Customers who bake 300 mm wafers keep unloading plastic pods first, because the pods can't go in the oven. I'd like us to make an open wafer cassette for 25 wafers that goes through long bakes at 550 °C in air or nitrogen. It stands on a load port for a robot, or lies on a bench with the opening up. On the bench the wafers should lean 3 to 6° on their own shelves. Figure on 100 a year and a build cost near €2,500. We're a small machine shop working in batches of 10 to 20, with no money for special tooling and one person assembling with hand tools.

Slots follow SEMI E1.9: 10 ±0.1 mm pitch, 6 mm clear or more, shelf tips 250 mm apart or more, rear supports 100 mm apart or more. The robot lifts a wafer 3 mm before drawing it out. The port follows SEMI E57: 12 mm pins, 13 mm high, at (±115, 80) and (0, −120) from the wafer axis, y toward the opening. They want radial 90° grooves, apex 14.5 mm above the datum, running in to 0.8 of those distances. It should forgive 10 mm of misplacement. First shelf is 44 mm above the datum. The port's switches, at about (±70, −88), (±30, −118) and (±23, 10), need a face no more than 2 mm above it.

Keep it under 12 kg empty, and inside 450 wide by 380 deep by 380 high either way up, for the ovens. Each grip must take 200 N, lifting or pulled outward, with gloves on. If someone tips it front down fully loaded, even with a 2 g knock, no wafer may fall out. Freeing the wafers should take one hand and 20 N at most. It gets washed ultrasonically, so it must drain, and no grease anywhere.

**Design reasoning**

**What the heat and the wafers ask**

At 550 °C plastics are gone and aluminium has almost no strength left, so the frame is austenitic stainless steel, bare and electropolished. It grows far more than silicon. Over 530 K a 303 mm pocket opens by 303 × 530 × 18e-6 = 2.9 mm, while a wafer grows about 0.6 mm, so heat loosens the fit and pinches nothing.

The wafer load is small: 25 × 0.128 kg = 3.2 kg, or about 32 N. Hands and knocks do more harm, so grips, wafer retention and slot accuracy set the design.

**Four combs between two plates**

I could build up 25 separate shelves with spacers, but every joint then adds its error to the pitch. A comb milled from one bar has all its slots cut from one zero. I use two wide side combs and two narrow rear combs, screwed between two end plates 271 mm apart. Welding the frame would pull the shelves about and make a damaged comb impossible to change.

The end plates are 5 mm thick, 320 × 316 mm. Solid, the pair would weigh 6.7 kg. The windows take out about 2 kg, and without them the 10.9 kg cassette would be near 12.9 kg and over the limit. The plate is symmetrical, so one piece turned over serves both ends. The top one carries some empty holes, which is cheaper than a second drawing and set-up.

**Slots that let go of a lifted wafer**

Each slot is 6.5 mm high with a 3.5 mm tooth. The side combs' tips stand 284 mm apart, so they hold 8 mm of rim at the widest point. At the shelves the slot bottoms are 303 mm apart, 1.5 mm clear each side. A lifted wafer needs more room, so the bottom slopes back at 30° to 306 mm apart, within 2.6 mm of height. The robot's 3 mm lift is past that. The same slope guides a wafer set down off centre on to its shelves.

The rear combs sit 23° either side of the centre line, square to the rim. Their inner edges leave 101 mm between them. With the opening up, they carry the wafers like a vee. On the port the wafer axis is 2.5 mm behind the plates' centre, which leaves 0.7 mm to the rear slot bottoms.

**Landing on the pins**

Cutting the grooves into the base itself would need a 30 mm blank of about 20 kg. Three bolted blocks, 60 × 38 × 25 mm, do it with a 5 mm plate. Each vee is 13.5 mm deep and 27 mm wide at the mouth. The heights add up from the datum: 14.5 to the apex, 11.5 to the plate, 5 through it and 13 to the first shelf, which makes 44 mm. Two dowels fix each block. Two bars and four turned posts, all 24.5 mm high, meet the port's switches 1.5 mm above the datum.

**Leaning on the bench**

The base plate's rear edge stands on the bench. A foot on the top plate's rear edge reaches 24 mm further, which over 274.5 mm gives 5°. Making the top plate deeper would do the same, but then the two ends would no longer be one piece.

**Keeping 25 wafers in**

A loose rod across the front would hold them, but it needs its own length free beyond the end to draw it out, and it can be lost. I choose a bar that swings on two arms outside the plates. Shut, it is about 0.6 mm off a centred rim on the port, and 1.2 mm off one resting against the rear combs. Its teeth keep neighbouring rims apart.

Front down, the wafers bear on the bar at 56° from their widest point: 32 / sin 56° = 39 N. Two g makes 78 N, and I size for 92 N. That acts 101 mm from the pivot, and a pin 14 mm from the pivot holds it: 92 × 101 / 14 = 660 N. The pin is 6 mm across, so shear is about 24 MPa.

To open it, one presses the lever 4.5 mm toward the base, which lifts the hub off its 4 mm pin, and swings the bar 201° round to the left handle. A nickel-alloy spring of 0.95 N/mm, pressed from 25 to 15 mm, seats it with 9.5 N. That exceeds the latch's 4.6 N weight. Between its two ends the hub rides on the pin, so it can't lock half way.

**Grips**

Each handle is a 12 mm rod on a 5 mm plate that covers the side comb's back. The handle uses two opposite corners of the plate, and the other two take the screws to the comb, where a key can reach them. Pulled outward with 200 N, the plate bends at the narrower end strip beside its windows: 100 N × 59 mm over about 44 mm³ is 135 MPa, against roughly 200 for annealed 304. The gap for fingers is 26 mm. Handbooks ask for about 50 mm, and more with gloves, so the rods must stand further out. The oven leaves about 26 mm a side for that, which makes 52 mm at most, so that gap must first be tried with the gloves to be worn. The opening bar passes the left rod with only 4 mm to spare, so its swing has to be worked out anew.

**Making a hundred a year**

No mould or die pays at this number. Combs, blocks, pads and foot are milled from 303, which cuts freely. The side combs are roughed, stress-relieved and then finished, as heavy slotting on one face would bow them. Plates, arms and latch bar are laser-cut from 304 and then machined; the handles are bent from 304 rod. Pivots and index pin are turned from 316 and given a thin hard coating, since dry stainless steel galls on itself and grease is ruled out. One side comb fits either side, because its back is tapped on both diagonals.

Screws, dowels and spring are bought. The screws are vented, so blind holes can't trap gas. Slots are open at both ends, small grooves drain the blind holes in the side combs' backs, and a 1.5 mm gap behind the handle plates lets rinse water out.

**Putting it together**

1. Press the index pin into the base, and the dowels into the blocks and side combs; screw on the blocks, pads and posts.
2. Stand the four combs on the base and screw them down.
3. Screw the foot to the top plate, then fit that plate.
4. Screw the handles to their plates from behind and stake those screws, which the combs then hide. Screw the plates to the combs, and stake these screws too.
5. Join arm, lever and bar, slide them over the plates from the side, and fit the two pivots, the lower one with its spring. Stake all six screws.

**Check against the brief**

- 550 °C: scaling is met for the frame, as 303 stands about 760 °C in cyclic use. Long bakes sensitise 303 and 304, so corrosion in the wash is to be tested, or a stabilised stainless steel such as 321 used. The spring wire, at about 325 MPa when shut, needs its maker's relaxation figures; spring force and the coated pivots after long bakes are to be tested.
- Pitch ±0.1 mm: to be measured on every cassette.
- Slots: met; 6.5 mm clear (6 asked), tips 284 mm apart (250), rear combs 101 mm apart (100), 3 mm a side once lifted.
- First shelf and switches: met by the stack of sizes, at 44 and 1.5 mm (44 and at most 2 asked).
- Misplacement of 10 mm: covered by size, with 13.5 mm to either side of each groove's middle and at least 12.5 mm from pin centre to groove end, for pins at 0.8 of the distance too; that it slides home dry from there is to be tested.
- Lean: met at 5° (3 to 6°).
- Mass: met at 10.9 kg (under 12), 14.1 kg loaded.
- Oven room: met; at most 398 wide, 340 deep and 339 high (450, 380 and 380), latch open or shut. The width has to be checked again with the deeper grips.
- Grips at 200 N: not met for gloves with a 26 mm gap; once that is deeper, to be tested with a proof pull, and with gloves.
- Front down: to be tested. Wafers can move 3.4 mm forward in slots 6 mm deep at the rear, and 3 mm sideways, which leaves 6 − 3.4 × cos 23° − 3 × sin 23° = 1.7 mm in one of them. Only the base arm is locked, so the bar's top end gives, by my estimate about 1 mm under a full load. That puts the rim in the slot's rounded mouth, so the top arm must be locked too.
- Release at 20 N: 14 N at the pivot; a press at the lever's far end adds friction and is to be tested, with one hand. At 100 mm out, on arms 292 mm apart, friction of 0.45 makes it 14 / (1 − 2 × 0.45 × 100 / 292) = 20 N, so a softer spring or a nearer press point must be worked out.
- Draining: designed for; to be tested in the bath.
- Assembly: hex keys, a vice, a hammer and a punch should do; one person alone is to try it.
- Cost: not costed; batch quotes must be set against the €2,500 before release. The shared end plate, the shared side comb, stock bar and bought fixings serve it.

Some weak spots stay open. The open bar lies where the left hand's fingers go, so it must be shut before carrying. Its swing needs about 276 mm free from the centre, which the buyer has yet to confirm. The slots' mouths are rounded by only about 1 mm, so a wafer loaded by hand must be kept down on its shelves or it can enter the next rear slot. Screws need retightening after bakes, because no thread adhesive survives them. A forgotten one could drop a grip with 14 kg in hand, or free the latch, so the screws of both are staked in place, with two punch marks across the edge of each head. Retightening would break the stakes, so after a bake grips and latch are checked for play instead, and any screw found loose or undone is replaced and staked afresh.

Three things are still missing from the model below, and they hold up its release: room for gloved fingers, with a latch that clears it; a lock for the bar's top end; and a softer latch spring or a nearer press point.

design.py (build123d, millimetres) builds the pieces and their assembly, and ends with product, the parts list, where each made piece names the folder of its shop programs. Its other words: bodies: what moves as one, the first standing still; joins: how the copies of a body hold; joints: a tree, each at 0 in the pose drawn; after: joints that move first; holds_by: the pair that keeps a setting, or hand, or load; loose: taken away before the rest moves; stops: copies that meet at the end of a range; springs: their two ends; order: each copy with the way it comes from, and how far; show: about six seconds of the product at work; prop: only held or worked on; carries: the load of its use; yearly: how many are made in a year; spec: the ratings, loads, sizes and flows of such a product; turn: leaves its place by turning.

FILE: design.py
from math import atan2, cos, degrees, radians, sin, tan

from build123d import *


# Wafers (SEMI M1) and their slots (SEMI E1.9); heights count from the base plate's inner face
WAFER_D, WAFER_T, WAFER_NOTCH = 300, 0.775, 1
SLOTS, PITCH, SLOT_W, FIRST_SHELF = 25, 10, 6.5, 13
LOADED = range(0, 11, 2)
SPAN = 271
EDGE = 0.5

# Fixings: thread -> (pitch, tap drill, clearance hole, countersink)
THREADS = {3: (0.5, 2.5, 3.4, 6.72), 4: (0.7, 3.3, 4.5, 8.96), 5: (0.8, 4.2, 5.5, 11.2)}
TAP_DEPTH, DRILL_DEPTH = 6.5, 8.5
DOWEL_D, DOWEL_L, DOWEL_OUT, DOWEL_ROOM = 4, 8, 3, 0.5  # shut in at both ends, so none can walk out in the heat
DOWEL_DRILL, DOWEL_TIGHT, DOWEL_SLIP = 3.7, 3.99, 4.03

# Side combs, handle plates and handles
COMB_W, COMB_BACK = 88, 155
COMB_T, COMB_SEAT, COMB_FLOOR = 13, 3.5, 2  # tooth tips 284 apart; slot bottoms 303 at the shelves, and 306 where a lifted wafer runs
SEAT_SLOPE = 30  # from the one to the other: a wafer set down off centre slides on to its shelves
TOOTH_R, TIP_R = 1.2, 1  # the teeth's noses and tips
COMB_SCREW = 25  # either side of one dowel
VENT_W, VENT_Y, VENT_R = 16, 17.5, 3
VENT_L = (SLOTS - 1) * PITCH + SLOT_W + 1
VENT_DEPTH = COMB_SEAT + 0.2
FLOOR_CHAMFER = VENT_DEPTH - COMB_FLOOR + EDGE  # on each edge that a rim crosses, at the mouths and the vents
CORNER_X, CORNER_Y = 7.5, 33.5
COVER_T, COVER_GAP, COVER_TAP = 5, 0.2, 8.5
COVER_LAND, COVER_RELIEF, DRAIN_W, DRAIN_DEPTH = 15, 1.5, 3, 1  # rinse water runs out from behind the plates and from the blind holes
HANDLE_D, HANDLE_OUT, HANDLE_RADII, HANDLE_CRANK = 12, 32, (15, 40, 15), 27
HANDLE_TAP = 9

# Rear combs, square to the wafers' rim
REAR_W, REAR_T, REAR_R, REAR_FLOOR, REAR_BACK, REAR_ANGLE = 15, 12, 2, 6, 159, 23
REAR_SCREW = 4
WAFER_DROP = (REAR_BACK - REAR_FLOOR - WAFER_D / 2) / cos(radians(REAR_ANGLE))  # of a wafer against them, behind the plates' centre

# End plates: x across, y toward the open front; one half is listed
PLATE_T, PLATE_R, WINDOW_R, LIP_R = 5, 3, 6, 1
PLATE_X, PLATE_Y, PLATE_END, PLATE_SIDE = 160, 158, 82, 52
WINDOWS = [
    [(8, 134), (8, 31), (101, 96), (73, 134)],  # inner corner
    [(35, -83), (90, -83), (126, -32), (35, -32)],  # front edge
    [(35, -12), (126, -12), (126, 34), (86, 34), (35, -2)],  # outer end
]
NOTCH_R, NOTCH_W, NOTCH_FROM, NOTCH_ARC = 16, 13, 66, 60
SPARE_HOLE, NOTCH_HOLE, NOTCH_HOLE_D = (114, 47), (145, 53.5), 3
RACK_D, RACK_HOLES = 6, [(-105, -22), (105, -22), (0, 15), (0, -35)]  # hold the plate on the mill and in the bath

# Docking face: FOUP base (SEMI E57), pins at x +-115, y 80 and x 0, y -120
PIN_X, PIN_Y, SHELF_OVER_DATUM, APEX_OVER_DATUM = 115, 80, 44, 14.5
DATUM = SHELF_OVER_DATUM - FIRST_SHELF
WAFER_AXIS = Pos(0, -2.5)  # the coupling's origin: a wafer set down on it is 0.7 clear of the rear combs
PIN_ANGLE = degrees(atan2(PIN_Y, PIN_X))
BLOCK_L, BLOCK_W, BLOCK_H, BLOCK_R, VEE_R = 60, 38, 25, 1.5, 1
BLOCK_FRONT, BLOCK_REAR, BLOCK_HOLE_X, BLOCK_HOLE_Y = 129.5, 106.5, 24, 14
VEE_APEX = DATUM - APEX_OVER_DATUM - PLATE_T
PAD_H, POST_CHAMFER = 24.5, 1
OUTER_POST_D, OUTER_POST, INNER_POST_D, INNER_POST = 18, (70, -91), 15, (30, -121)
PAD_L, PAD_R, PAD_AT = 68, 3, (23, 7)
PAD_W, PAD_SCREW = 10, 15

# Foot: it lifts the top end, so that upright wafers lean on their shelves
LEAN = 5
FOOT_L, FOOT_T, FOOT_LIP, FOOT_R, FOOT_CORNER = 146, 10, 8.5, 4, 1.5
FOOT_SCREWS, FOOT_SCREW_Y = (-56, 0, 56), 5
FOOT_DROP = (SPAN + 2 * PLATE_T - FOOT_T + FOOT_R - EDGE) * tan(radians(LEAN)) + FOOT_R * (1 - 1 / cos(radians(LEAN)))

# Latch: a toothed bar on two arms. Pressed toward the base it swings, and a spring lifts it on to the index pin at either end.
# Shut, it meets the rims 56 degrees ahead of their widest point, 1 off them; open, it lies behind the left handle, in the hand's way
PIVOT, SHUT = (153, 49.5), degrees(atan2(PLATE_X - PLATE_END, PLATE_Y - PLATE_SIDE))
SWING, PUSH = 201, 4.5
# Places about the pivot; shut, y runs along the plates' slanted edge and x points away from the wafers
BAR_Y, BAR_TIP, BAR_FLOOR, BAR_BACK, LUG_X = 105, -19.5, -13.5, 4.5, 15.5
BAR_T, BAR_R, BAR_GAP, LUG_W, LUG_SCREW, LUG_HEEL = 6, 2, 6.5, 16, 4, 6  # the lugs pass outside the plates, and stop against them
BAR_SLOT, UNDER_SHELF, ROOT_R = 7, 0.5, 1.5  # pressed or not, the teeth stand clear of wafers on their shelves
ARM_T, ARM_W, ARM_BLEND, ARM_ROOT, HUB_R, EYE_R, KEY_DEPTH = 6, 12, 4, 14, 21, 9, 1.5
INDEX_R, INDEX_ANGLE, INDEX_D, INDEX_L, INDEX_CONE = 14, -110, 6, 4, 10.4  # the cones draw it home from 10 degrees short
INDEX_TIGHT, INDEX_HEAD_D, INDEX_HEAD_T, HEAD_PLAY = 0.03, 8, 1, 0.2
PIVOT_D, PIN_PLAY, PIN_CHAMFER, GUIDE_D, CAP_D, CAP_T = 8, 0.05, 0.3, 10, 15, 2
SPIGOT_D, SPIGOT_DRILL, SPIGOT_L, SPIGOT_PLAY, SPIGOT_TAP = 5, 4.8, 2, 0.02, 8
SPRING_D, SPRING_WIRE, SPRING_COILS, SPRING_FREE, SPRING_L = 13, 1, 6, 25, 15  # 9.5 N seated, 14 N pressed
LEVER_GAP = PUSH + 0.5
BAR_START, BAR_END = -PLATE_T - KEY_DEPTH, SPAN + PLATE_T + LEVER_GAP + KEY_DEPTH
# The pivots' steps (diameter, from, to); the base pivot's guide stops the push, and its cap carries the spring
SPIGOT, SPRING_SEAT = (SPIGOT_D - SPIGOT_PLAY, -SPIGOT_L, 0), ARM_T + SPRING_L
TOP_PIVOT = [SPIGOT, (PIVOT_D - PIN_PLAY, 0, LEVER_GAP + ARM_T)]
BASE_PIVOT = [SPIGOT, (PIVOT_D - PIN_PLAY, 0, ARM_T + PUSH), (GUIDE_D, ARM_T + PUSH, SPRING_SEAT), (CAP_D, SPRING_SEAT, SPRING_SEAT + CAP_T)]

UP = (Align.CENTER, Align.CENTER, Align.MIN)
FLIP = Rot(0, 180, 0)


def both(x, y):
    return [Pos(x, y), Pos(-x, y)]


def rail_place(angle, back):
    """A comb's place about the plates' centre: its x runs from base to top, its z toward the wafers."""
    return Rot(0, 0, angle) * Plane((back, 0, 0), x_dir=(0, 0, 1), z_dir=(-1, 0, 0)).location


def end_holes(y, z, ends=(0, SPAN)):
    """Places at y and -y on a comb's end faces, with z pointing out."""
    return [Pos(x, across, z) * Rot(0, 90 if x > 0 else -90, 0) for x in ends for across in sorted({y, -y})]


def corners(hand):
    """Two opposite corners of a handle plate."""
    return [Pos(CORNER_X, hand * CORNER_Y), Pos(SPAN - CORNER_X, -hand * CORNER_Y)]


def on_plate(rails, y, z):
    """Where the combs' end holes meet an end plate."""
    return [Pos((rail * hole).position) for rail in rails for hole in end_holes(y, z, [0])]


SIDES = [rail_place(angle, COMB_BACK) for angle in (0, 180)]
REARS = [rail_place(-90 + angle, REAR_BACK) for angle in (REAR_ANGLE, -REAR_ANGLE)]
SLOT_X = [FIRST_SHELF + SLOT_W / 2 + n * PITCH for n in range(SLOTS)]
VENTS, MOUTHS = ([Pos(SLOT_X[SLOTS // 2], side * y) for side in (1, -1)] for y in (VENT_Y, (COMB_W + VENT_W) / 2))
BLOCKS = [WAFER_AXIS * Rot(0, 0, a) * Pos(r, 0) for a, r in ((PIN_ANGLE, BLOCK_FRONT), (180 - PIN_ANGLE, BLOCK_FRONT), (-90, BLOCK_REAR))]
BLOCK_SCREWS = both(BLOCK_HOLE_X, BLOCK_HOLE_Y) + both(BLOCK_HOLE_X, -BLOCK_HOLE_Y)
BLOCK_DOWELS = both(BLOCK_HOLE_X, 0)
PADS = [at * Rot(0, 0, 90) for at in both(*PAD_AT)]
PAD_SCREWS = both(PAD_SCREW, 0)
BAR_SLOT_X = [x + (BAR_SLOT - SLOT_W) / 2 - UNDER_SHELF for x in SLOT_X]
BAR_HOLES = [Pos(0, LUG_X) * at for at in end_holes(LUG_SCREW, 0, (BAR_START, BAR_END))]
BAR_RACK_HOLES = [(x, (BAR_FLOOR + BAR_BACK) / 2) for x in BAR_SLOT_X[::8]]  # hold the bar on the mill and in the bath
LUG_SCREWS = [Pos(LUG_X, BAR_Y) * at for at in both(LUG_SCREW, 0)]
INDEX_STATIONS = [Rot(0, 0, INDEX_ANGLE - SHUT + turn) * Pos(INDEX_R, 0) for turn in (0, SWING)]

# Hole patterns of the end plate
DOCK_HOLES = [b * s for b in BLOCKS for s in BLOCK_SCREWS] + [p * s for p in PADS for s in PAD_SCREWS] + both(*OUTER_POST) + both(*INNER_POST)
DOCK_DOWELS = [b * d for b in BLOCKS for d in BLOCK_DOWELS]
SIDE_HOLES, SIDE_DOWELS = on_plate(SIDES, COMB_SCREW, COMB_T / 2), on_plate(SIDES, 0, COMB_T / 2)
REAR_HOLES = on_plate(REARS, REAR_SCREW, REAR_T / 2)
FOOT_HOLES = [Pos(x, FOOT_SCREW_Y - PLATE_Y) for x in FOOT_SCREWS]
INDEX_HOLES = both(PIVOT[0] + INDEX_R * cos(radians(INDEX_ANGLE)), PIVOT[1] + INDEX_R * sin(radians(INDEX_ANGLE)))


def blind_hole(d, drill, depth=TAP_DEPTH, beyond=DRILL_DEPTH - TAP_DEPTH):
    """The room of a tapped or reamed blind hole under z = 0."""
    with BuildPart(Plane.XY.rotated((180, 0, 0)), mode=Mode.PRIVATE) as hole:
        Cylinder(d / 2, depth, align=UP)
        Cylinder(drill / 2, depth + beyond, align=UP)
    return hole.part


REAM_DEPTH = DOWEL_L - DOWEL_OUT + DOWEL_ROOM
TAPPED = {m: blind_hole(m, THREADS[m][1]) for m in (3, 4)}
REAMED = blind_hole(DOWEL_TIGHT, DOWEL_DRILL, REAM_DEPTH, DOWEL_ROOM)
SUNK = {m: dict(radius=clear / 2, counter_sink_radius=head / 2, counter_sink_angle=90) for m, (_, _, clear, head) in THREADS.items()}


def plate_outline():
    with BuildSketch() as outline:
        Polygon((0, -PLATE_Y), (PLATE_END, -PLATE_Y), (PLATE_X, -PLATE_SIDE), (PLATE_X, PLATE_SIDE), (PLATE_END, PLATE_Y), (0, PLATE_Y), align=None)
        fillet(outline.vertices().filter_by_position(Axis.X, 1, PLATE_X), PLATE_R)
        with BuildLine(mode=Mode.PRIVATE):
            notch = CenterArc(PIVOT, NOTCH_R, NOTCH_FROM, NOTCH_ARC)
        SlotArc(notch, NOTCH_W, mode=Mode.SUBTRACT)
        fillet(outline.vertices(Select.LAST).sort_by_distance((0, 0))[-2:], LIP_R)
        for points in WINDOWS:
            with BuildSketch(mode=Mode.SUBTRACT) as window:
                Polygon(*points, align=None)
                fillet(window.vertices(), WINDOW_R)
        mirror(about=Plane.YZ)
    return outline.face()


def make_end_plate():
    """Base and top are one piece; z = 0 faces the wafers."""
    outline = plate_outline()
    with BuildPart() as plate:
        extrude(outline, PLATE_T, dir=(0, 0, 1))
        chamfer(plate.edges().group_by(Axis.Z)[0] + plate.edges().group_by(Axis.Z)[-1], EDGE)
        with Locations(FLIP), Locations(DOCK_HOLES + both(*SPARE_HOLE)):
            CounterSinkHole(**SUNK[4])
        with Locations((0, 0, PLATE_T)):
            with Locations(SIDE_HOLES):
                CounterSinkHole(**SUNK[4])
            with Locations(REAR_HOLES + FOOT_HOLES):
                CounterSinkHole(**SUNK[3])
        with Locations([at * Pos(0, 0, PLATE_T) for at in DOCK_DOWELS] + [at * FLIP for at in SIDE_DOWELS]):
            CounterBoreHole(DOWEL_DRILL / 2, DOWEL_SLIP / 2, DOWEL_OUT + DOWEL_ROOM)
        with Locations((0, 0, PLATE_T)), Locations(both(*PIVOT)):
            add(blind_hole(SPIGOT_D, SPIGOT_DRILL, SPIGOT_L + PIN_CHAMFER, DOWEL_ROOM), mode=Mode.SUBTRACT)
        with Locations(FLIP):
            with Locations(both(*PIVOT)):
                CounterSinkHole(**SUNK[3])
            with Locations(INDEX_HOLES):  # shut by the combs' ends
                CounterBoreHole(INDEX_D / 2, (INDEX_HEAD_D + HEAD_PLAY) / 2, INDEX_HEAD_T + HEAD_PLAY)
        for places, d in ((both(*NOTCH_HOLE), NOTCH_HOLE_D), (RACK_HOLES, RACK_D)):
            with Locations(*places):
                Hole(d / 2)
    return plate.part


def make_side_comb():
    with BuildPart() as comb:
        with Locations((SPAN / 2, 0)):
            Box(SPAN, COMB_W, COMB_SEAT, align=UP)
        with BuildSketch(Plane.XY.offset(COMB_SEAT)) as teeth:
            with Locations((SPAN / 2, 0)):
                Rectangle(SPAN, COMB_W)
            with Locations(*[(x, 0) for x in SLOT_X]):
                Rectangle(SLOT_W, COMB_W, mode=Mode.SUBTRACT)
            fillet(teeth.vertices().filter_by_position(Axis.X, 1, SPAN - 1), TOOTH_R)
        extrude(amount=COMB_T - COMB_SEAT)
        fillet(comb.edges().group_by(Axis.Z)[-1].filter_by_position(Axis.X, 1, SPAN - 1), TIP_R)
        with BuildSketch(Plane.XZ), Locations(*[(x - SLOT_W / 2, 0) for x in SLOT_X]):
            Polygon((0, COMB_SEAT), ((COMB_SEAT - COMB_FLOOR) / tan(radians(SEAT_SLOPE)), COMB_FLOOR), (SLOT_W, COMB_FLOOR), (SLOT_W, COMB_SEAT), align=None)
        extrude(amount=COMB_W, both=True, mode=Mode.SUBTRACT)
        with BuildSketch(), Locations(VENTS):
            RectangleRounded(VENT_L, VENT_W, VENT_R)
        extrude(amount=VENT_DEPTH, mode=Mode.SUBTRACT)
        with BuildSketch(Plane.XY.offset(VENT_DEPTH - FLOOR_CHAMFER)), Locations(VENTS + MOUTHS):
            RectangleRounded(VENT_L, VENT_W, VENT_R)
        extrude(amount=FLOOR_CHAMFER, taper=-45, mode=Mode.SUBTRACT)
        with BuildSketch(), Locations((SPAN / 2, 0)), GridLocations(SPAN - 2 * CORNER_X, COMB_W, 2, 2):
            Rectangle(DRAIN_W, COMB_W - 2 * CORNER_Y)
        extrude(amount=DRAIN_DEPTH, mode=Mode.SUBTRACT)
        with Locations([at * FLIP for at in corners(1) + corners(-1)]):  # on both diagonals, so that one comb serves either side
            add(blind_hole(5, THREADS[5][1], COVER_TAP), mode=Mode.SUBTRACT)
        with Locations(end_holes(COMB_SCREW, COMB_T / 2)):
            add(TAPPED[4], mode=Mode.SUBTRACT)
        with Locations(end_holes(0, COMB_T / 2)):
            add(REAMED, mode=Mode.SUBTRACT)
    return comb.part


def make_rear_comb():
    with BuildPart() as comb:
        with BuildSketch(Plane.YZ), Locations((0, REAR_T / 2)):
            RectangleRounded(REAR_W, REAR_T, REAR_R)
        extrude(amount=SPAN)
        with BuildSketch(Plane.XZ) as slots:  # rounded mouths lead a wafer's rim in
            with Locations(*[(x, REAR_T) for x in SLOT_X]):
                Rectangle(SLOT_W, 2 * (REAR_T - REAR_FLOOR))
            with Locations((0, REAR_T)):
                Rectangle(SPAN, REAR_T, align=Align.MIN)
            fillet(slots.vertices().group_by(Axis.Y)[1].filter_by_position(Axis.X, 1, SPAN - 1), TIP_R)
        extrude(amount=REAR_W, both=True, mode=Mode.SUBTRACT)
        with Locations(end_holes(REAR_SCREW, REAR_T / 2)):
            add(TAPPED[3], mode=Mode.SUBTRACT)
    return comb.part


def cover_outline():
    with BuildSketch() as outline:
        with Locations((SPAN / 2, 0)):
            Rectangle(SPAN - 2 * COVER_GAP, COMB_W)
        with Locations(VENTS):
            RectangleRounded(VENT_L, VENT_W, VENT_R, mode=Mode.SUBTRACT)
    return outline.face()


def make_handle_plate(hand):
    """Carries a handle, and comes off the comb, at z = 0, with two screws."""
    outline = cover_outline()
    with BuildPart() as plate:
        extrude(outline, COVER_T, dir=(0, 0, -1))
        chamfer(plate.edges().group_by(Axis.Z)[0], EDGE)
        with Locations((SPAN / 2, 0)):  # it bears on a land at each end only
            Box(SPAN - 2 * COVER_LAND, COMB_W, 2 * COVER_RELIEF, mode=Mode.SUBTRACT)
        with Locations(corners(-hand)):
            CounterSinkHole(**SUNK[5])  # the handle's screws
        with Locations([at * Pos(0, 0, -COVER_T) * FLIP for at in corners(hand)]):
            CounterSinkHole(**SUNK[5])
    return plate.part


def handle_path(hand):
    start, end = (at.position for at in corners(-hand))
    knee = Vector(end.X - 2 * CORNER_Y / tan(radians(HANDLE_CRANK)), start.Y)
    out = Vector(0, 0, -HANDLE_OUT)
    return [start, start + out, knee + out, end + out, end]


def make_handle(hand):
    with BuildPart() as handle:
        with BuildLine() as path:
            FilletPolyline(*handle_path(hand), radius=HANDLE_RADII)
        with BuildSketch(), Locations(corners(-hand)[0]):
            Circle(HANDLE_D / 2)
        sweep(path=path.wire())
        with Locations(corners(-hand)):
            add(blind_hole(5, THREADS[5][1], HANDLE_TAP), mode=Mode.SUBTRACT)
    return handle.part


def make_groove_block():
    """A 90 degree vee for one pin of the load port."""
    with BuildPart() as block:
        with BuildSketch():
            RectangleRounded(BLOCK_L, BLOCK_W, BLOCK_R)
        extrude(amount=BLOCK_H)
        chamfer(block.edges().group_by(Axis.Z)[-1], EDGE)
        with BuildSketch(Plane.YZ) as vee:
            Polygon((0, VEE_APEX), (BLOCK_H, VEE_APEX + BLOCK_H), (-BLOCK_H, VEE_APEX + BLOCK_H), align=None)
            fillet(vee.vertices().sort_by(Axis.Y)[0], VEE_R)
        extrude(amount=BLOCK_L, both=True, mode=Mode.SUBTRACT)
        with Locations(FLIP):
            with Locations(BLOCK_SCREWS):
                add(TAPPED[4], mode=Mode.SUBTRACT)
            with Locations(BLOCK_DOWELS):
                add(REAMED, mode=Mode.SUBTRACT)
    return block.part


def make_sensing_pad():
    with BuildPart() as pad:
        with BuildSketch():
            RectangleRounded(PAD_L, PAD_W, PAD_R)
        extrude(amount=PAD_H)
        chamfer(pad.edges().group_by(Axis.Z)[-1], EDGE)
        with Locations(FLIP), Locations(PAD_SCREWS):
            add(TAPPED[4], mode=Mode.SUBTRACT)
    return pad.part


def make_post(d):
    """An information pad, which tells the load port the carrier's type."""
    with BuildPart() as post:
        Cylinder(d / 2, PAD_H, align=UP)
        chamfer(post.edges().sort_by(Axis.Z)[-1], POST_CHAMFER)
        with Locations(FLIP):
            add(TAPPED[4], mode=Mode.SUBTRACT)
    return post.part


def foot_outline():
    with BuildSketch() as outline, Locations((0, (FOOT_LIP - FOOT_DROP) / 2)):
        RectangleRounded(FOOT_L, FOOT_LIP + FOOT_DROP, FOOT_CORNER)
    return outline.face()


def make_foot():
    """The top plate's rear edge stands on the step at y = 0."""
    outline = foot_outline()
    with BuildPart() as foot:
        with BuildSketch(Plane.YZ) as section:
            Polygon((-FOOT_DROP, PLATE_T - FOOT_T), (FOOT_LIP, PLATE_T - FOOT_T), (FOOT_LIP, 0), (0, 0), (0, PLATE_T), (-FOOT_DROP, PLATE_T), align=None)
            fillet(section.vertices().group_by(Axis.X)[0], FOOT_R)
        extrude(amount=FOOT_L / 2, both=True)
        extrude(outline, FOOT_T, both=True, mode=Mode.INTERSECT)
        with Locations(*[(x, FOOT_SCREW_Y) for x in FOOT_SCREWS]):
            Hole(3 / 2)
    return foot.part


def arm_outline(hub, root):
    """From a hub on the pivot to the pad for the bar's lug."""
    start, end = Vector(root, 0), Vector(LUG_X, BAR_Y)
    with BuildSketch() as outline:
        Circle(hub)
        with Locations(end):
            Circle(EYE_R)
        SlotCenterPoint((start + end) / 2, end, ARM_W)
        fillet(outline.vertices().filter_by_position(Axis.Y, 1, BAR_Y - 1), ARM_BLEND)
    return outline.face()


def make_arm(hub, root, out):
    """z = 0 faces the end plate, and out is the way from it. The lug lies against a ledge, which squares arm and bar"""
    outline = arm_outline(hub, root)
    with BuildPart() as arm:
        extrude(outline, ARM_T, dir=(0, 0, out))
        with Locations((LUG_X, BAR_Y - BAR_T / 2)):
            Box(4 * ARM_W, ARM_W, 2 * KEY_DEPTH, align=(Align.CENTER, Align.MIN, Align.CENTER), mode=Mode.SUBTRACT)
        Hole(PIVOT_D / 2)
        with Locations([at * Plane((0, 0, out * ARM_T), z_dir=(0, 0, out)).location for at in LUG_SCREWS]):
            CounterSinkHole(**SUNK[3])
    return arm.part


def make_latch_lever():
    return make_arm(EYE_R, 0, -1)


def make_latch_arm():
    """It runs under the base, round a groove block; between its two holes the hub rides on the index pin"""
    plain = make_arm(HUB_R, ARM_ROOT, 1)
    with BuildPart() as arm:
        add(plain)
        with Locations([at * FLIP for at in INDEX_STATIONS]):
            CounterSinkHole(INDEX_D / 2, INDEX_CONE / 2, counter_sink_angle=90)
    return arm.part


def bar_outline(run_out=0):
    """Before its slots are cut; x runs from base to top."""
    inner, outer = LUG_X - LUG_W / 2, LUG_X + LUG_W / 2
    heel = BAR_GAP + LUG_HEEL
    knee = heel + outer - BAR_BACK
    start, end = BAR_START - run_out, BAR_END + run_out
    with BuildSketch() as outline:
        Polygon((start, inner), (BAR_GAP, inner), (BAR_GAP, BAR_TIP), (SPAN - BAR_GAP, BAR_TIP), (SPAN - BAR_GAP, inner), (end, inner),
                (end, outer), (SPAN - heel, outer), (SPAN - knee, BAR_BACK), (knee, BAR_BACK), (heel, outer), (start, outer), align=None)
        fillet(outline.vertices().filter_by_position(Axis.X, 0, SPAN), BAR_R)
    return outline.face()


def bar_slot():
    """One slot of the bar, with the rounds of the teeth beside it."""
    with BuildSketch() as slot:
        with Locations((0, BAR_TIP)):
            Rectangle(BAR_SLOT, BAR_FLOOR - BAR_TIP, align=(Align.CENTER, Align.MIN))
            Rectangle(PITCH, BAR_T, align=(Align.CENTER, Align.MAX))
        fillet(slot.vertices().group_by(Axis.Y)[1].sort_by(Axis.X)[1:3], TOOTH_R)
        fillet(slot.vertices().group_by(Axis.Y)[-1], ROOT_R)
    return slot.face()


def make_latch_bar():
    """Its teeth keep the wafers' front rims apart"""
    outline, slot = bar_outline(), bar_slot()
    with BuildPart() as bar:
        with BuildSketch():
            add(outline)
            with Locations(*[(x, 0) for x in BAR_SLOT_X]):
                add(slot, mode=Mode.SUBTRACT)
        extrude(amount=BAR_T / 2, both=True)
        under, *_, over = bar.edges().filter_by_position(Axis.X, BAR_START + 1, BAR_END - 1).group_by(Axis.Z)
        fillet(under + over, TIP_R)
        with Locations(*BAR_RACK_HOLES):
            Hole(RACK_D / 2)
        with Locations(BAR_HOLES):
            add(TAPPED[3], mode=Mode.SUBTRACT)
    return bar.part


def make_pivot(steps):
    """Its spigot places it in the plate, whose outer face is z = 0, and a screw draws it tight"""
    with BuildPart() as pivot:
        for d, low, high in steps:
            with Locations((0, 0, low)):
                Cylinder(d / 2, high - low, align=UP)
        ends = pivot.edges().filter_by(GeomType.CIRCLE).sort_by(Axis.Z)
        chamfer([ends[0], ends[-1]], PIN_CHAMFER)
        with Locations(Pos(0, 0, -SPIGOT_L) * FLIP):
            add(blind_hole(3, THREADS[3][1], SPIGOT_TAP), mode=Mode.SUBTRACT)
    return pivot.part


def make_index_pin():
    """Pressed into the base, whose outer face is z = 0; the comb's end shuts its head in"""
    with BuildPart() as pin:
        with Locations((0, 0, HEAD_PLAY - PLATE_T)):
            Cylinder(INDEX_HEAD_D / 2, INDEX_HEAD_T, align=UP)
            Cylinder((INDEX_D + INDEX_TIGHT) / 2, PLATE_T - HEAD_PLAY, align=UP)
        Cylinder((INDEX_D - PIN_PLAY) / 2, INDEX_L, align=UP)
        chamfer(pin.edges().sort_by(Axis.Z)[-1], PIN_CHAMFER)
    return pin.part


def make_spring():
    with BuildPart() as spring:
        Cylinder(SPRING_D / 2, SPRING_L, align=UP)
        Hole(SPRING_D / 2 - SPRING_WIRE)
    return spring.part


def make_screw(m, length, key):
    """ISO 10642; the vent bore is left out"""
    head = THREADS[m][3]
    with BuildPart() as screw:
        with BuildSketch(Plane.XZ):
            Polygon((0, 0), (0, -length), (0.4 * m, -length), (m / 2, 0.1 * m - length), (m / 2, (m - head) / 2), (head / 2, 0), align=None)
        revolve()
        with BuildSketch():
            RegularPolygon(key / 2, 6, major_radius=False)
        extrude(amount=-0.44 * m, mode=Mode.SUBTRACT)
    return screw.part


def make_dowel():
    """ISO 2338 m6; the vent flat is left out"""
    with BuildPart() as dowel:
        Cylinder(DOWEL_D / 2, DOWEL_L, align=UP)
        chamfer(dowel.edges().filter_by(GeomType.CIRCLE), DOWEL_D / 10)
    return dowel.part


def make_wafer():
    with BuildPart() as wafer:
        with BuildSketch():
            Circle(WAFER_D / 2)
            with Locations((0, -WAFER_D / 2)):
                RegularPolygon(WAFER_NOTCH, 4, mode=Mode.SUBTRACT)
        extrude(amount=WAFER_T)
    return wafer.part


# The cassette's frame: z along the wafer axis from base to top, y toward the open front
AXIS_HEIGHT = PLATE_Y * cos(radians(LEAN)) + (PLATE_T - EDGE) * sin(radians(LEAN))
POSE = Pos(SPAN / 2, 0, AXIS_HEIGHT) * Rot(0, LEAN, 0) * Plane((0, 0, 0), x_dir=(0, -1, 0), z_dir=(-1, 0, 0)).location
BASE, TOP = POSE * FLIP, POSE * Pos(0, 0, SPAN)
NEAR, FAR = (POSE * side for side in SIDES)
OUTSIDE, COVER, SUNK_DOWEL = Pos(0, 0, PLATE_T), Pos(0, 0, -COVER_T), Pos(0, 0, DOWEL_OUT - DOWEL_L)
LATCH = BASE * Pos(*PIVOT) * Rot(0, 0, SHUT - SWING)
ARM, ON_TOP = LATCH * OUTSIDE, LATCH * Pos(0, 0, -SPAN - PLATE_T)
LEVER, BAR = ON_TOP * Pos(0, 0, -LEVER_GAP), LATCH * Plane((0, BAR_Y, 0), x_dir=(0, 0, -1), z_dir=(0, -1, 0)).location
UNLOAD = 2 * PLATE_Y  # a wafer is then clear of the plates

if __name__ == "__main__":
    plate, side_comb, rear_comb, block, pad = make_end_plate(), make_side_comb(), make_rear_comb(), make_groove_block(), make_sensing_pad()
    outer_post, inner_post, dowel, wafer = make_post(OUTER_POST_D), make_post(INNER_POST_D), make_dowel(), make_wafer()
    m3, m4, m5 = make_screw(3, 10, 2), make_screw(4, 10, 2.5), make_screw(5, 12, 3)
    assembly = Compound(children=[
        BASE * plate,  # End plate-1
        TOP * plate,  # End plate-2
        *[POSE * at * side_comb for at in SIDES],  # Side comb
        *[POSE * at * rear_comb for at in REARS],  # Rear comb
        NEAR * make_handle_plate(1),  # Right handle plate-1
        FAR * make_handle_plate(-1),  # Left handle plate-1
        NEAR * COVER * make_handle(1),  # Right handle-1
        FAR * COVER * make_handle(-1),  # Left handle-1
        *[BASE * OUTSIDE * at * block for at in BLOCKS],  # Groove block
        *[BASE * OUTSIDE * at * pad for at in PADS],  # Sensing pad
        *[BASE * OUTSIDE * at * outer_post for at in both(*OUTER_POST)],  # Outer post
        *[BASE * OUTSIDE * at * inner_post for at in both(*INNER_POST)],  # Inner post
        TOP * Pos(0, -PLATE_Y) * make_foot(),  # Foot-1
        LEVER * make_latch_lever(),  # Latch lever-1
        ARM * make_latch_arm(),  # Latch arm-1
        BAR * make_latch_bar(),  # Latch bar-1
        ON_TOP * FLIP * make_pivot(TOP_PIVOT),  # Top pivot-1
        ARM * make_pivot(BASE_PIVOT),  # Base pivot-1
        ARM * Pos(0, 0, ARM_T) * make_spring(),  # Latch spring-1
        BASE * OUTSIDE * INDEX_HOLES[0] * make_index_pin(),  # Index pin-1
        *[BASE * OUTSIDE * at * FLIP * SUNK_DOWEL * dowel for at in DOCK_DOWELS],  # Dowel
        *[side * at * SUNK_DOWEL * dowel for side in (NEAR, FAR) for at in end_holes(0, COMB_T / 2)],  # Dowel
        *[BASE * at * FLIP * m4 for at in DOCK_HOLES],  # Screw M4
        *[end * OUTSIDE * at * m4 for end in (BASE, TOP) for at in SIDE_HOLES],  # Screw M4
        *[end * OUTSIDE * at * m3 for end in (BASE, TOP) for at in REAR_HOLES],  # Screw M3
        *[TOP * OUTSIDE * at * m3 for at in FOOT_HOLES],  # Screw M3
        *[BAR * at * Pos(0, 0, ARM_T - KEY_DEPTH) * m3 for at in BAR_HOLES],  # Screw M3
        *[LATCH * at * m3 for at in (FLIP, Pos(0, 0, -SPAN))],  # Screw M3
        *[side * at * m5 for side, hand in ((NEAR, 1), (FAR, -1)) for at in corners(-hand)],  # Screw M5
        *[side * COVER * at * FLIP * m5 for side, hand in ((NEAR, 1), (FAR, -1)) for at in corners(hand)],  # Screw M5
        *[POSE * Pos(0, -WAFER_DROP, FIRST_SHELF + n * PITCH) * wafer for n in LOADED],  # Wafer
    ])


def copies(name, first, last):
    return [f"{name}-{n}" for n in range(first, last + 1)]


def put(names, way, travel=20):
    return {"put": names, "from": way, "travel": travel}


def made(material, *names):
    return {name: {"folder": name.lower().replace(" ", "_"), "material": material, "finish": "stainless steel"} for name in names}


TO_TOP, TO_FRONT, TO_NEAR = Plane(POSE).z_dir, Plane(POSE).y_dir, Plane(POSE).x_dir
product = {
    "name": "300 mm stainless steel wafer cassette",
    "yearly": 100,
    "pieces": {
        **made("stainless steel 303", "Side comb", "Rear comb", "Groove block", "Sensing pad", "Outer post", "Inner post", "Foot"),
        **made("stainless steel 304", "End plate", "Right handle plate", "Left handle plate", "Right handle", "Left handle", "Latch lever", "Latch arm", "Latch bar"),
        **made("stainless steel 316", "Top pivot", "Base pivot", "Index pin"),
        "Latch spring": {"bought": f"compression spring, nickel alloy X-750, wire {SPRING_WIRE}, outer {SPRING_D}, free length {SPRING_FREE}, {SPRING_COILS} active coils, 0.95 N/mm, ends ground",
                         "material": "nickel alloy X-750", "finish": "stainless steel", "grams": 2},
        **{name: {"bought": size, "material": "stainless steel 316", "finish": "stainless steel"} for name, size in (
            ("Screw M3", "ISO10642 M3x10 vented"), ("Screw M4", "ISO10642 M4x10 vented"), ("Screw M5", "ISO10642 M5x12 vented"),
            ("Dowel", "ISO2338 4x8 vented"))},
        "Wafer": {"bought": "silicon wafer 300 x 0.775", "material": "silicon", "finish": "chrome", "grams": 128, "prop": True},
    },
    "bodies": {
        "frame": [],
        "latch": ["Latch lever-1", "Latch arm-1", "Latch bar-1", *copies("Screw M3", 12, 15)],
        "wafer": ["Wafer-6"],
    },
    "joins": [
        *[[f"Dowel-{2 * n + k}", seat, "press"] for n, seat in enumerate(copies("Groove block", 1, 3) + copies("Side comb", 1, 2)) for k in (1, 2)],
        ["Index pin-1", "End plate-1", "press"],
        *[[name, comb, "rests"] for name in copies("Wafer", 1, 5) for comb in copies("Rear comb", 1, 2) + copies("Side comb", 1, 2)],
    ],
    "joints": [
        # The latch turns only while pressed, and rises only at the two ends of its swing: open at 0, shut at SWING
        {"name": "latch", "type": "turn-slide", "on": "frame", "moves": "latch", "at": ARM.position, "axis": -TO_TOP,
         "range": {"slide": [0, PUSH], "turn": [0, SWING]}, "after": {"latch.slide": PUSH}, "holds_by": ["Index pin-1", "Latch arm-1"]},
        {"name": "unload", "type": "slide", "on": "frame", "moves": "wafer", "at": (POSE * Pos(0, 0, FIRST_SHELF + LOADED[-1] * PITCH)).position, "axis": TO_FRONT,
         "range": [0, UNLOAD], "loose": True},
    ],
    "stops": [
        {"joint": "latch.slide", "at": 0, "between": ["Latch arm-1", "End plate-1"]},
        {"joint": "latch.slide", "at": PUSH, "between": ["Latch arm-1", "Base pivot-1"]},
        *[{"joint": "latch.turn", "at": at, "between": ["Latch bar-1", "End plate-1"]} for at in (0, SWING)],
        {"joint": "unload", "at": 0, "between": ["Wafer-6", "Rear comb-1"]},
    ],
    "springs": [{"copy": "Latch spring-1", "from": ["frame", (ARM * Pos(0, 0, SPRING_SEAT)).position], "to": ["latch", (ARM * Pos(0, 0, ARM_T)).position]}],
    "order": [
        {"put": ["End plate-1"]},
        put(["Index pin-1"], TO_TOP),
        *[step for n in (1, 2, 3) for step in (
            {"group": f"block {n}", "steps": [{"put": [f"Groove block-{n}"]}, put(copies("Dowel", 2 * n - 1, 2 * n), TO_TOP)]}, put([f"@block {n}"], -TO_TOP))],
        put(copies("Sensing pad", 1, 2) + copies("Outer post", 1, 2) + copies("Inner post", 1, 2), -TO_TOP),
        put(copies("Screw M4", 1, 20), TO_TOP),
        *[step for n, low in ((1, 7), (2, 9)) for step in (
            {"group": f"comb {n}", "steps": [{"put": [f"Side comb-{n}"]}, put([f"Dowel-{low}"], -TO_TOP), put([f"Dowel-{low + 1}"], TO_TOP)]},
            put([f"@comb {n}"], TO_TOP))],
        put(copies("Screw M4", 21, 24), -TO_TOP),
        put(copies("Rear comb", 1, 2), TO_TOP),
        put(copies("Screw M3", 1, 4), -TO_TOP),
        {"group": "top", "steps": [{"put": ["End plate-2"]}, put(["Foot-1"], -TO_TOP), put(copies("Screw M3", 9, 11), TO_TOP)]},
        put(["@top"], TO_TOP),
        put(copies("Screw M4", 25, 28) + copies("Screw M3", 5, 8), TO_TOP),
        *[step for side, n, way in (("Right", 1, TO_NEAR), ("Left", 3, -TO_NEAR)) for step in (
            {"group": side, "steps": [{"put": [f"{side} handle plate-1"]}, put([f"{side} handle-1"], way), put(copies("Screw M5", n, n + 1), -way)]},
            put([f"@{side}"], way), put(copies("Screw M5", n + 4, n + 5), way))],
        {"group": "latch", "steps": [{"put": ["Latch bar-1"]}, put(["Latch arm-1"], -TO_TOP), put(copies("Screw M3", 12, 13), -TO_TOP),
                                     put(["Latch lever-1"], TO_TOP), put(copies("Screw M3", 14, 15), TO_TOP)]},
        {"put": ["@latch"], "path": [-TO_TOP * PUSH, -TO_FRONT * PUSH * 2, -TO_NEAR * 100]},
        {"group": "pivot", "steps": [{"put": ["Base pivot-1"]}, put(["Latch spring-1"], TO_TOP, 30)]},
        put(["@pivot"], -TO_TOP),
        put(["Screw M3-16"], TO_TOP),
        put(["Top pivot-1"], TO_TOP),
        put(["Screw M3-17"], -TO_TOP),
        put(copies("Wafer", 1, 6), TO_FRONT, UNLOAD),
    ],
    "show": [{"move": {joint: to}, "seconds": seconds} for joint, to, seconds in (
        ("unload", UNLOAD, 1.2), ("unload", 0, 1.2), ("latch.slide", PUSH, 0.3), ("latch.turn", SWING, 1.2), ("latch.slide", 0, 0.6),
        ("latch.slide", PUSH, 0.6), ("latch.turn", 0, 1.2), ("latch.slide", 0, 0.3))],
    "carries": [{"on": copies("Rear comb", 1, 2), "newtons": 32}, {"on": copies("Side comb", 1, 2), "newtons": 32, "way": -TO_TOP}],  # 25 wafers, upright and docked
    "spec": {
        "size": [331, 398, 339], "grams": 10900, "wafer": WAFER_D, "range_c": [20, 550], "bake_c": 550, "meets": ["air", "N2"],
        # Of a FOUP's base it has only the three vees, the sensing and information pads and the first shelf at 44, and no shell
        "mates": [["Side comb-1", "wafer slots 300", (POSE * WAFER_AXIS * Pos(0, 0, SLOT_X[SLOTS // 2])).position, TO_TOP],
                  ["Groove block-3", "FOUP base", (POSE * WAFER_AXIS * Pos(0, 0, -DATUM)).position, -TO_TOP]],
        # 25 wafers jolted against the bar with the front down (39 N at rest), a finger on the lever, a hand on each handle
        "loads": [{"on": "Latch bar-1", "newtons": 92, "way": Plane(LATCH * Rot(0, 0, 20)).x_dir},
                  {"on": "Latch lever-1", "newtons": 100, "way": -TO_TOP, "at": (LEVER * Pos(LUG_X, BAR_Y - BAR_T, -ARM_T)).position},
                  *[{"on": f"{side} handle-1", "newtons": 200, "way": way} for side, out in (("Right", TO_NEAR), ("Left", -TO_NEAR)) for way in (TO_FRONT, out)]],
    },
}
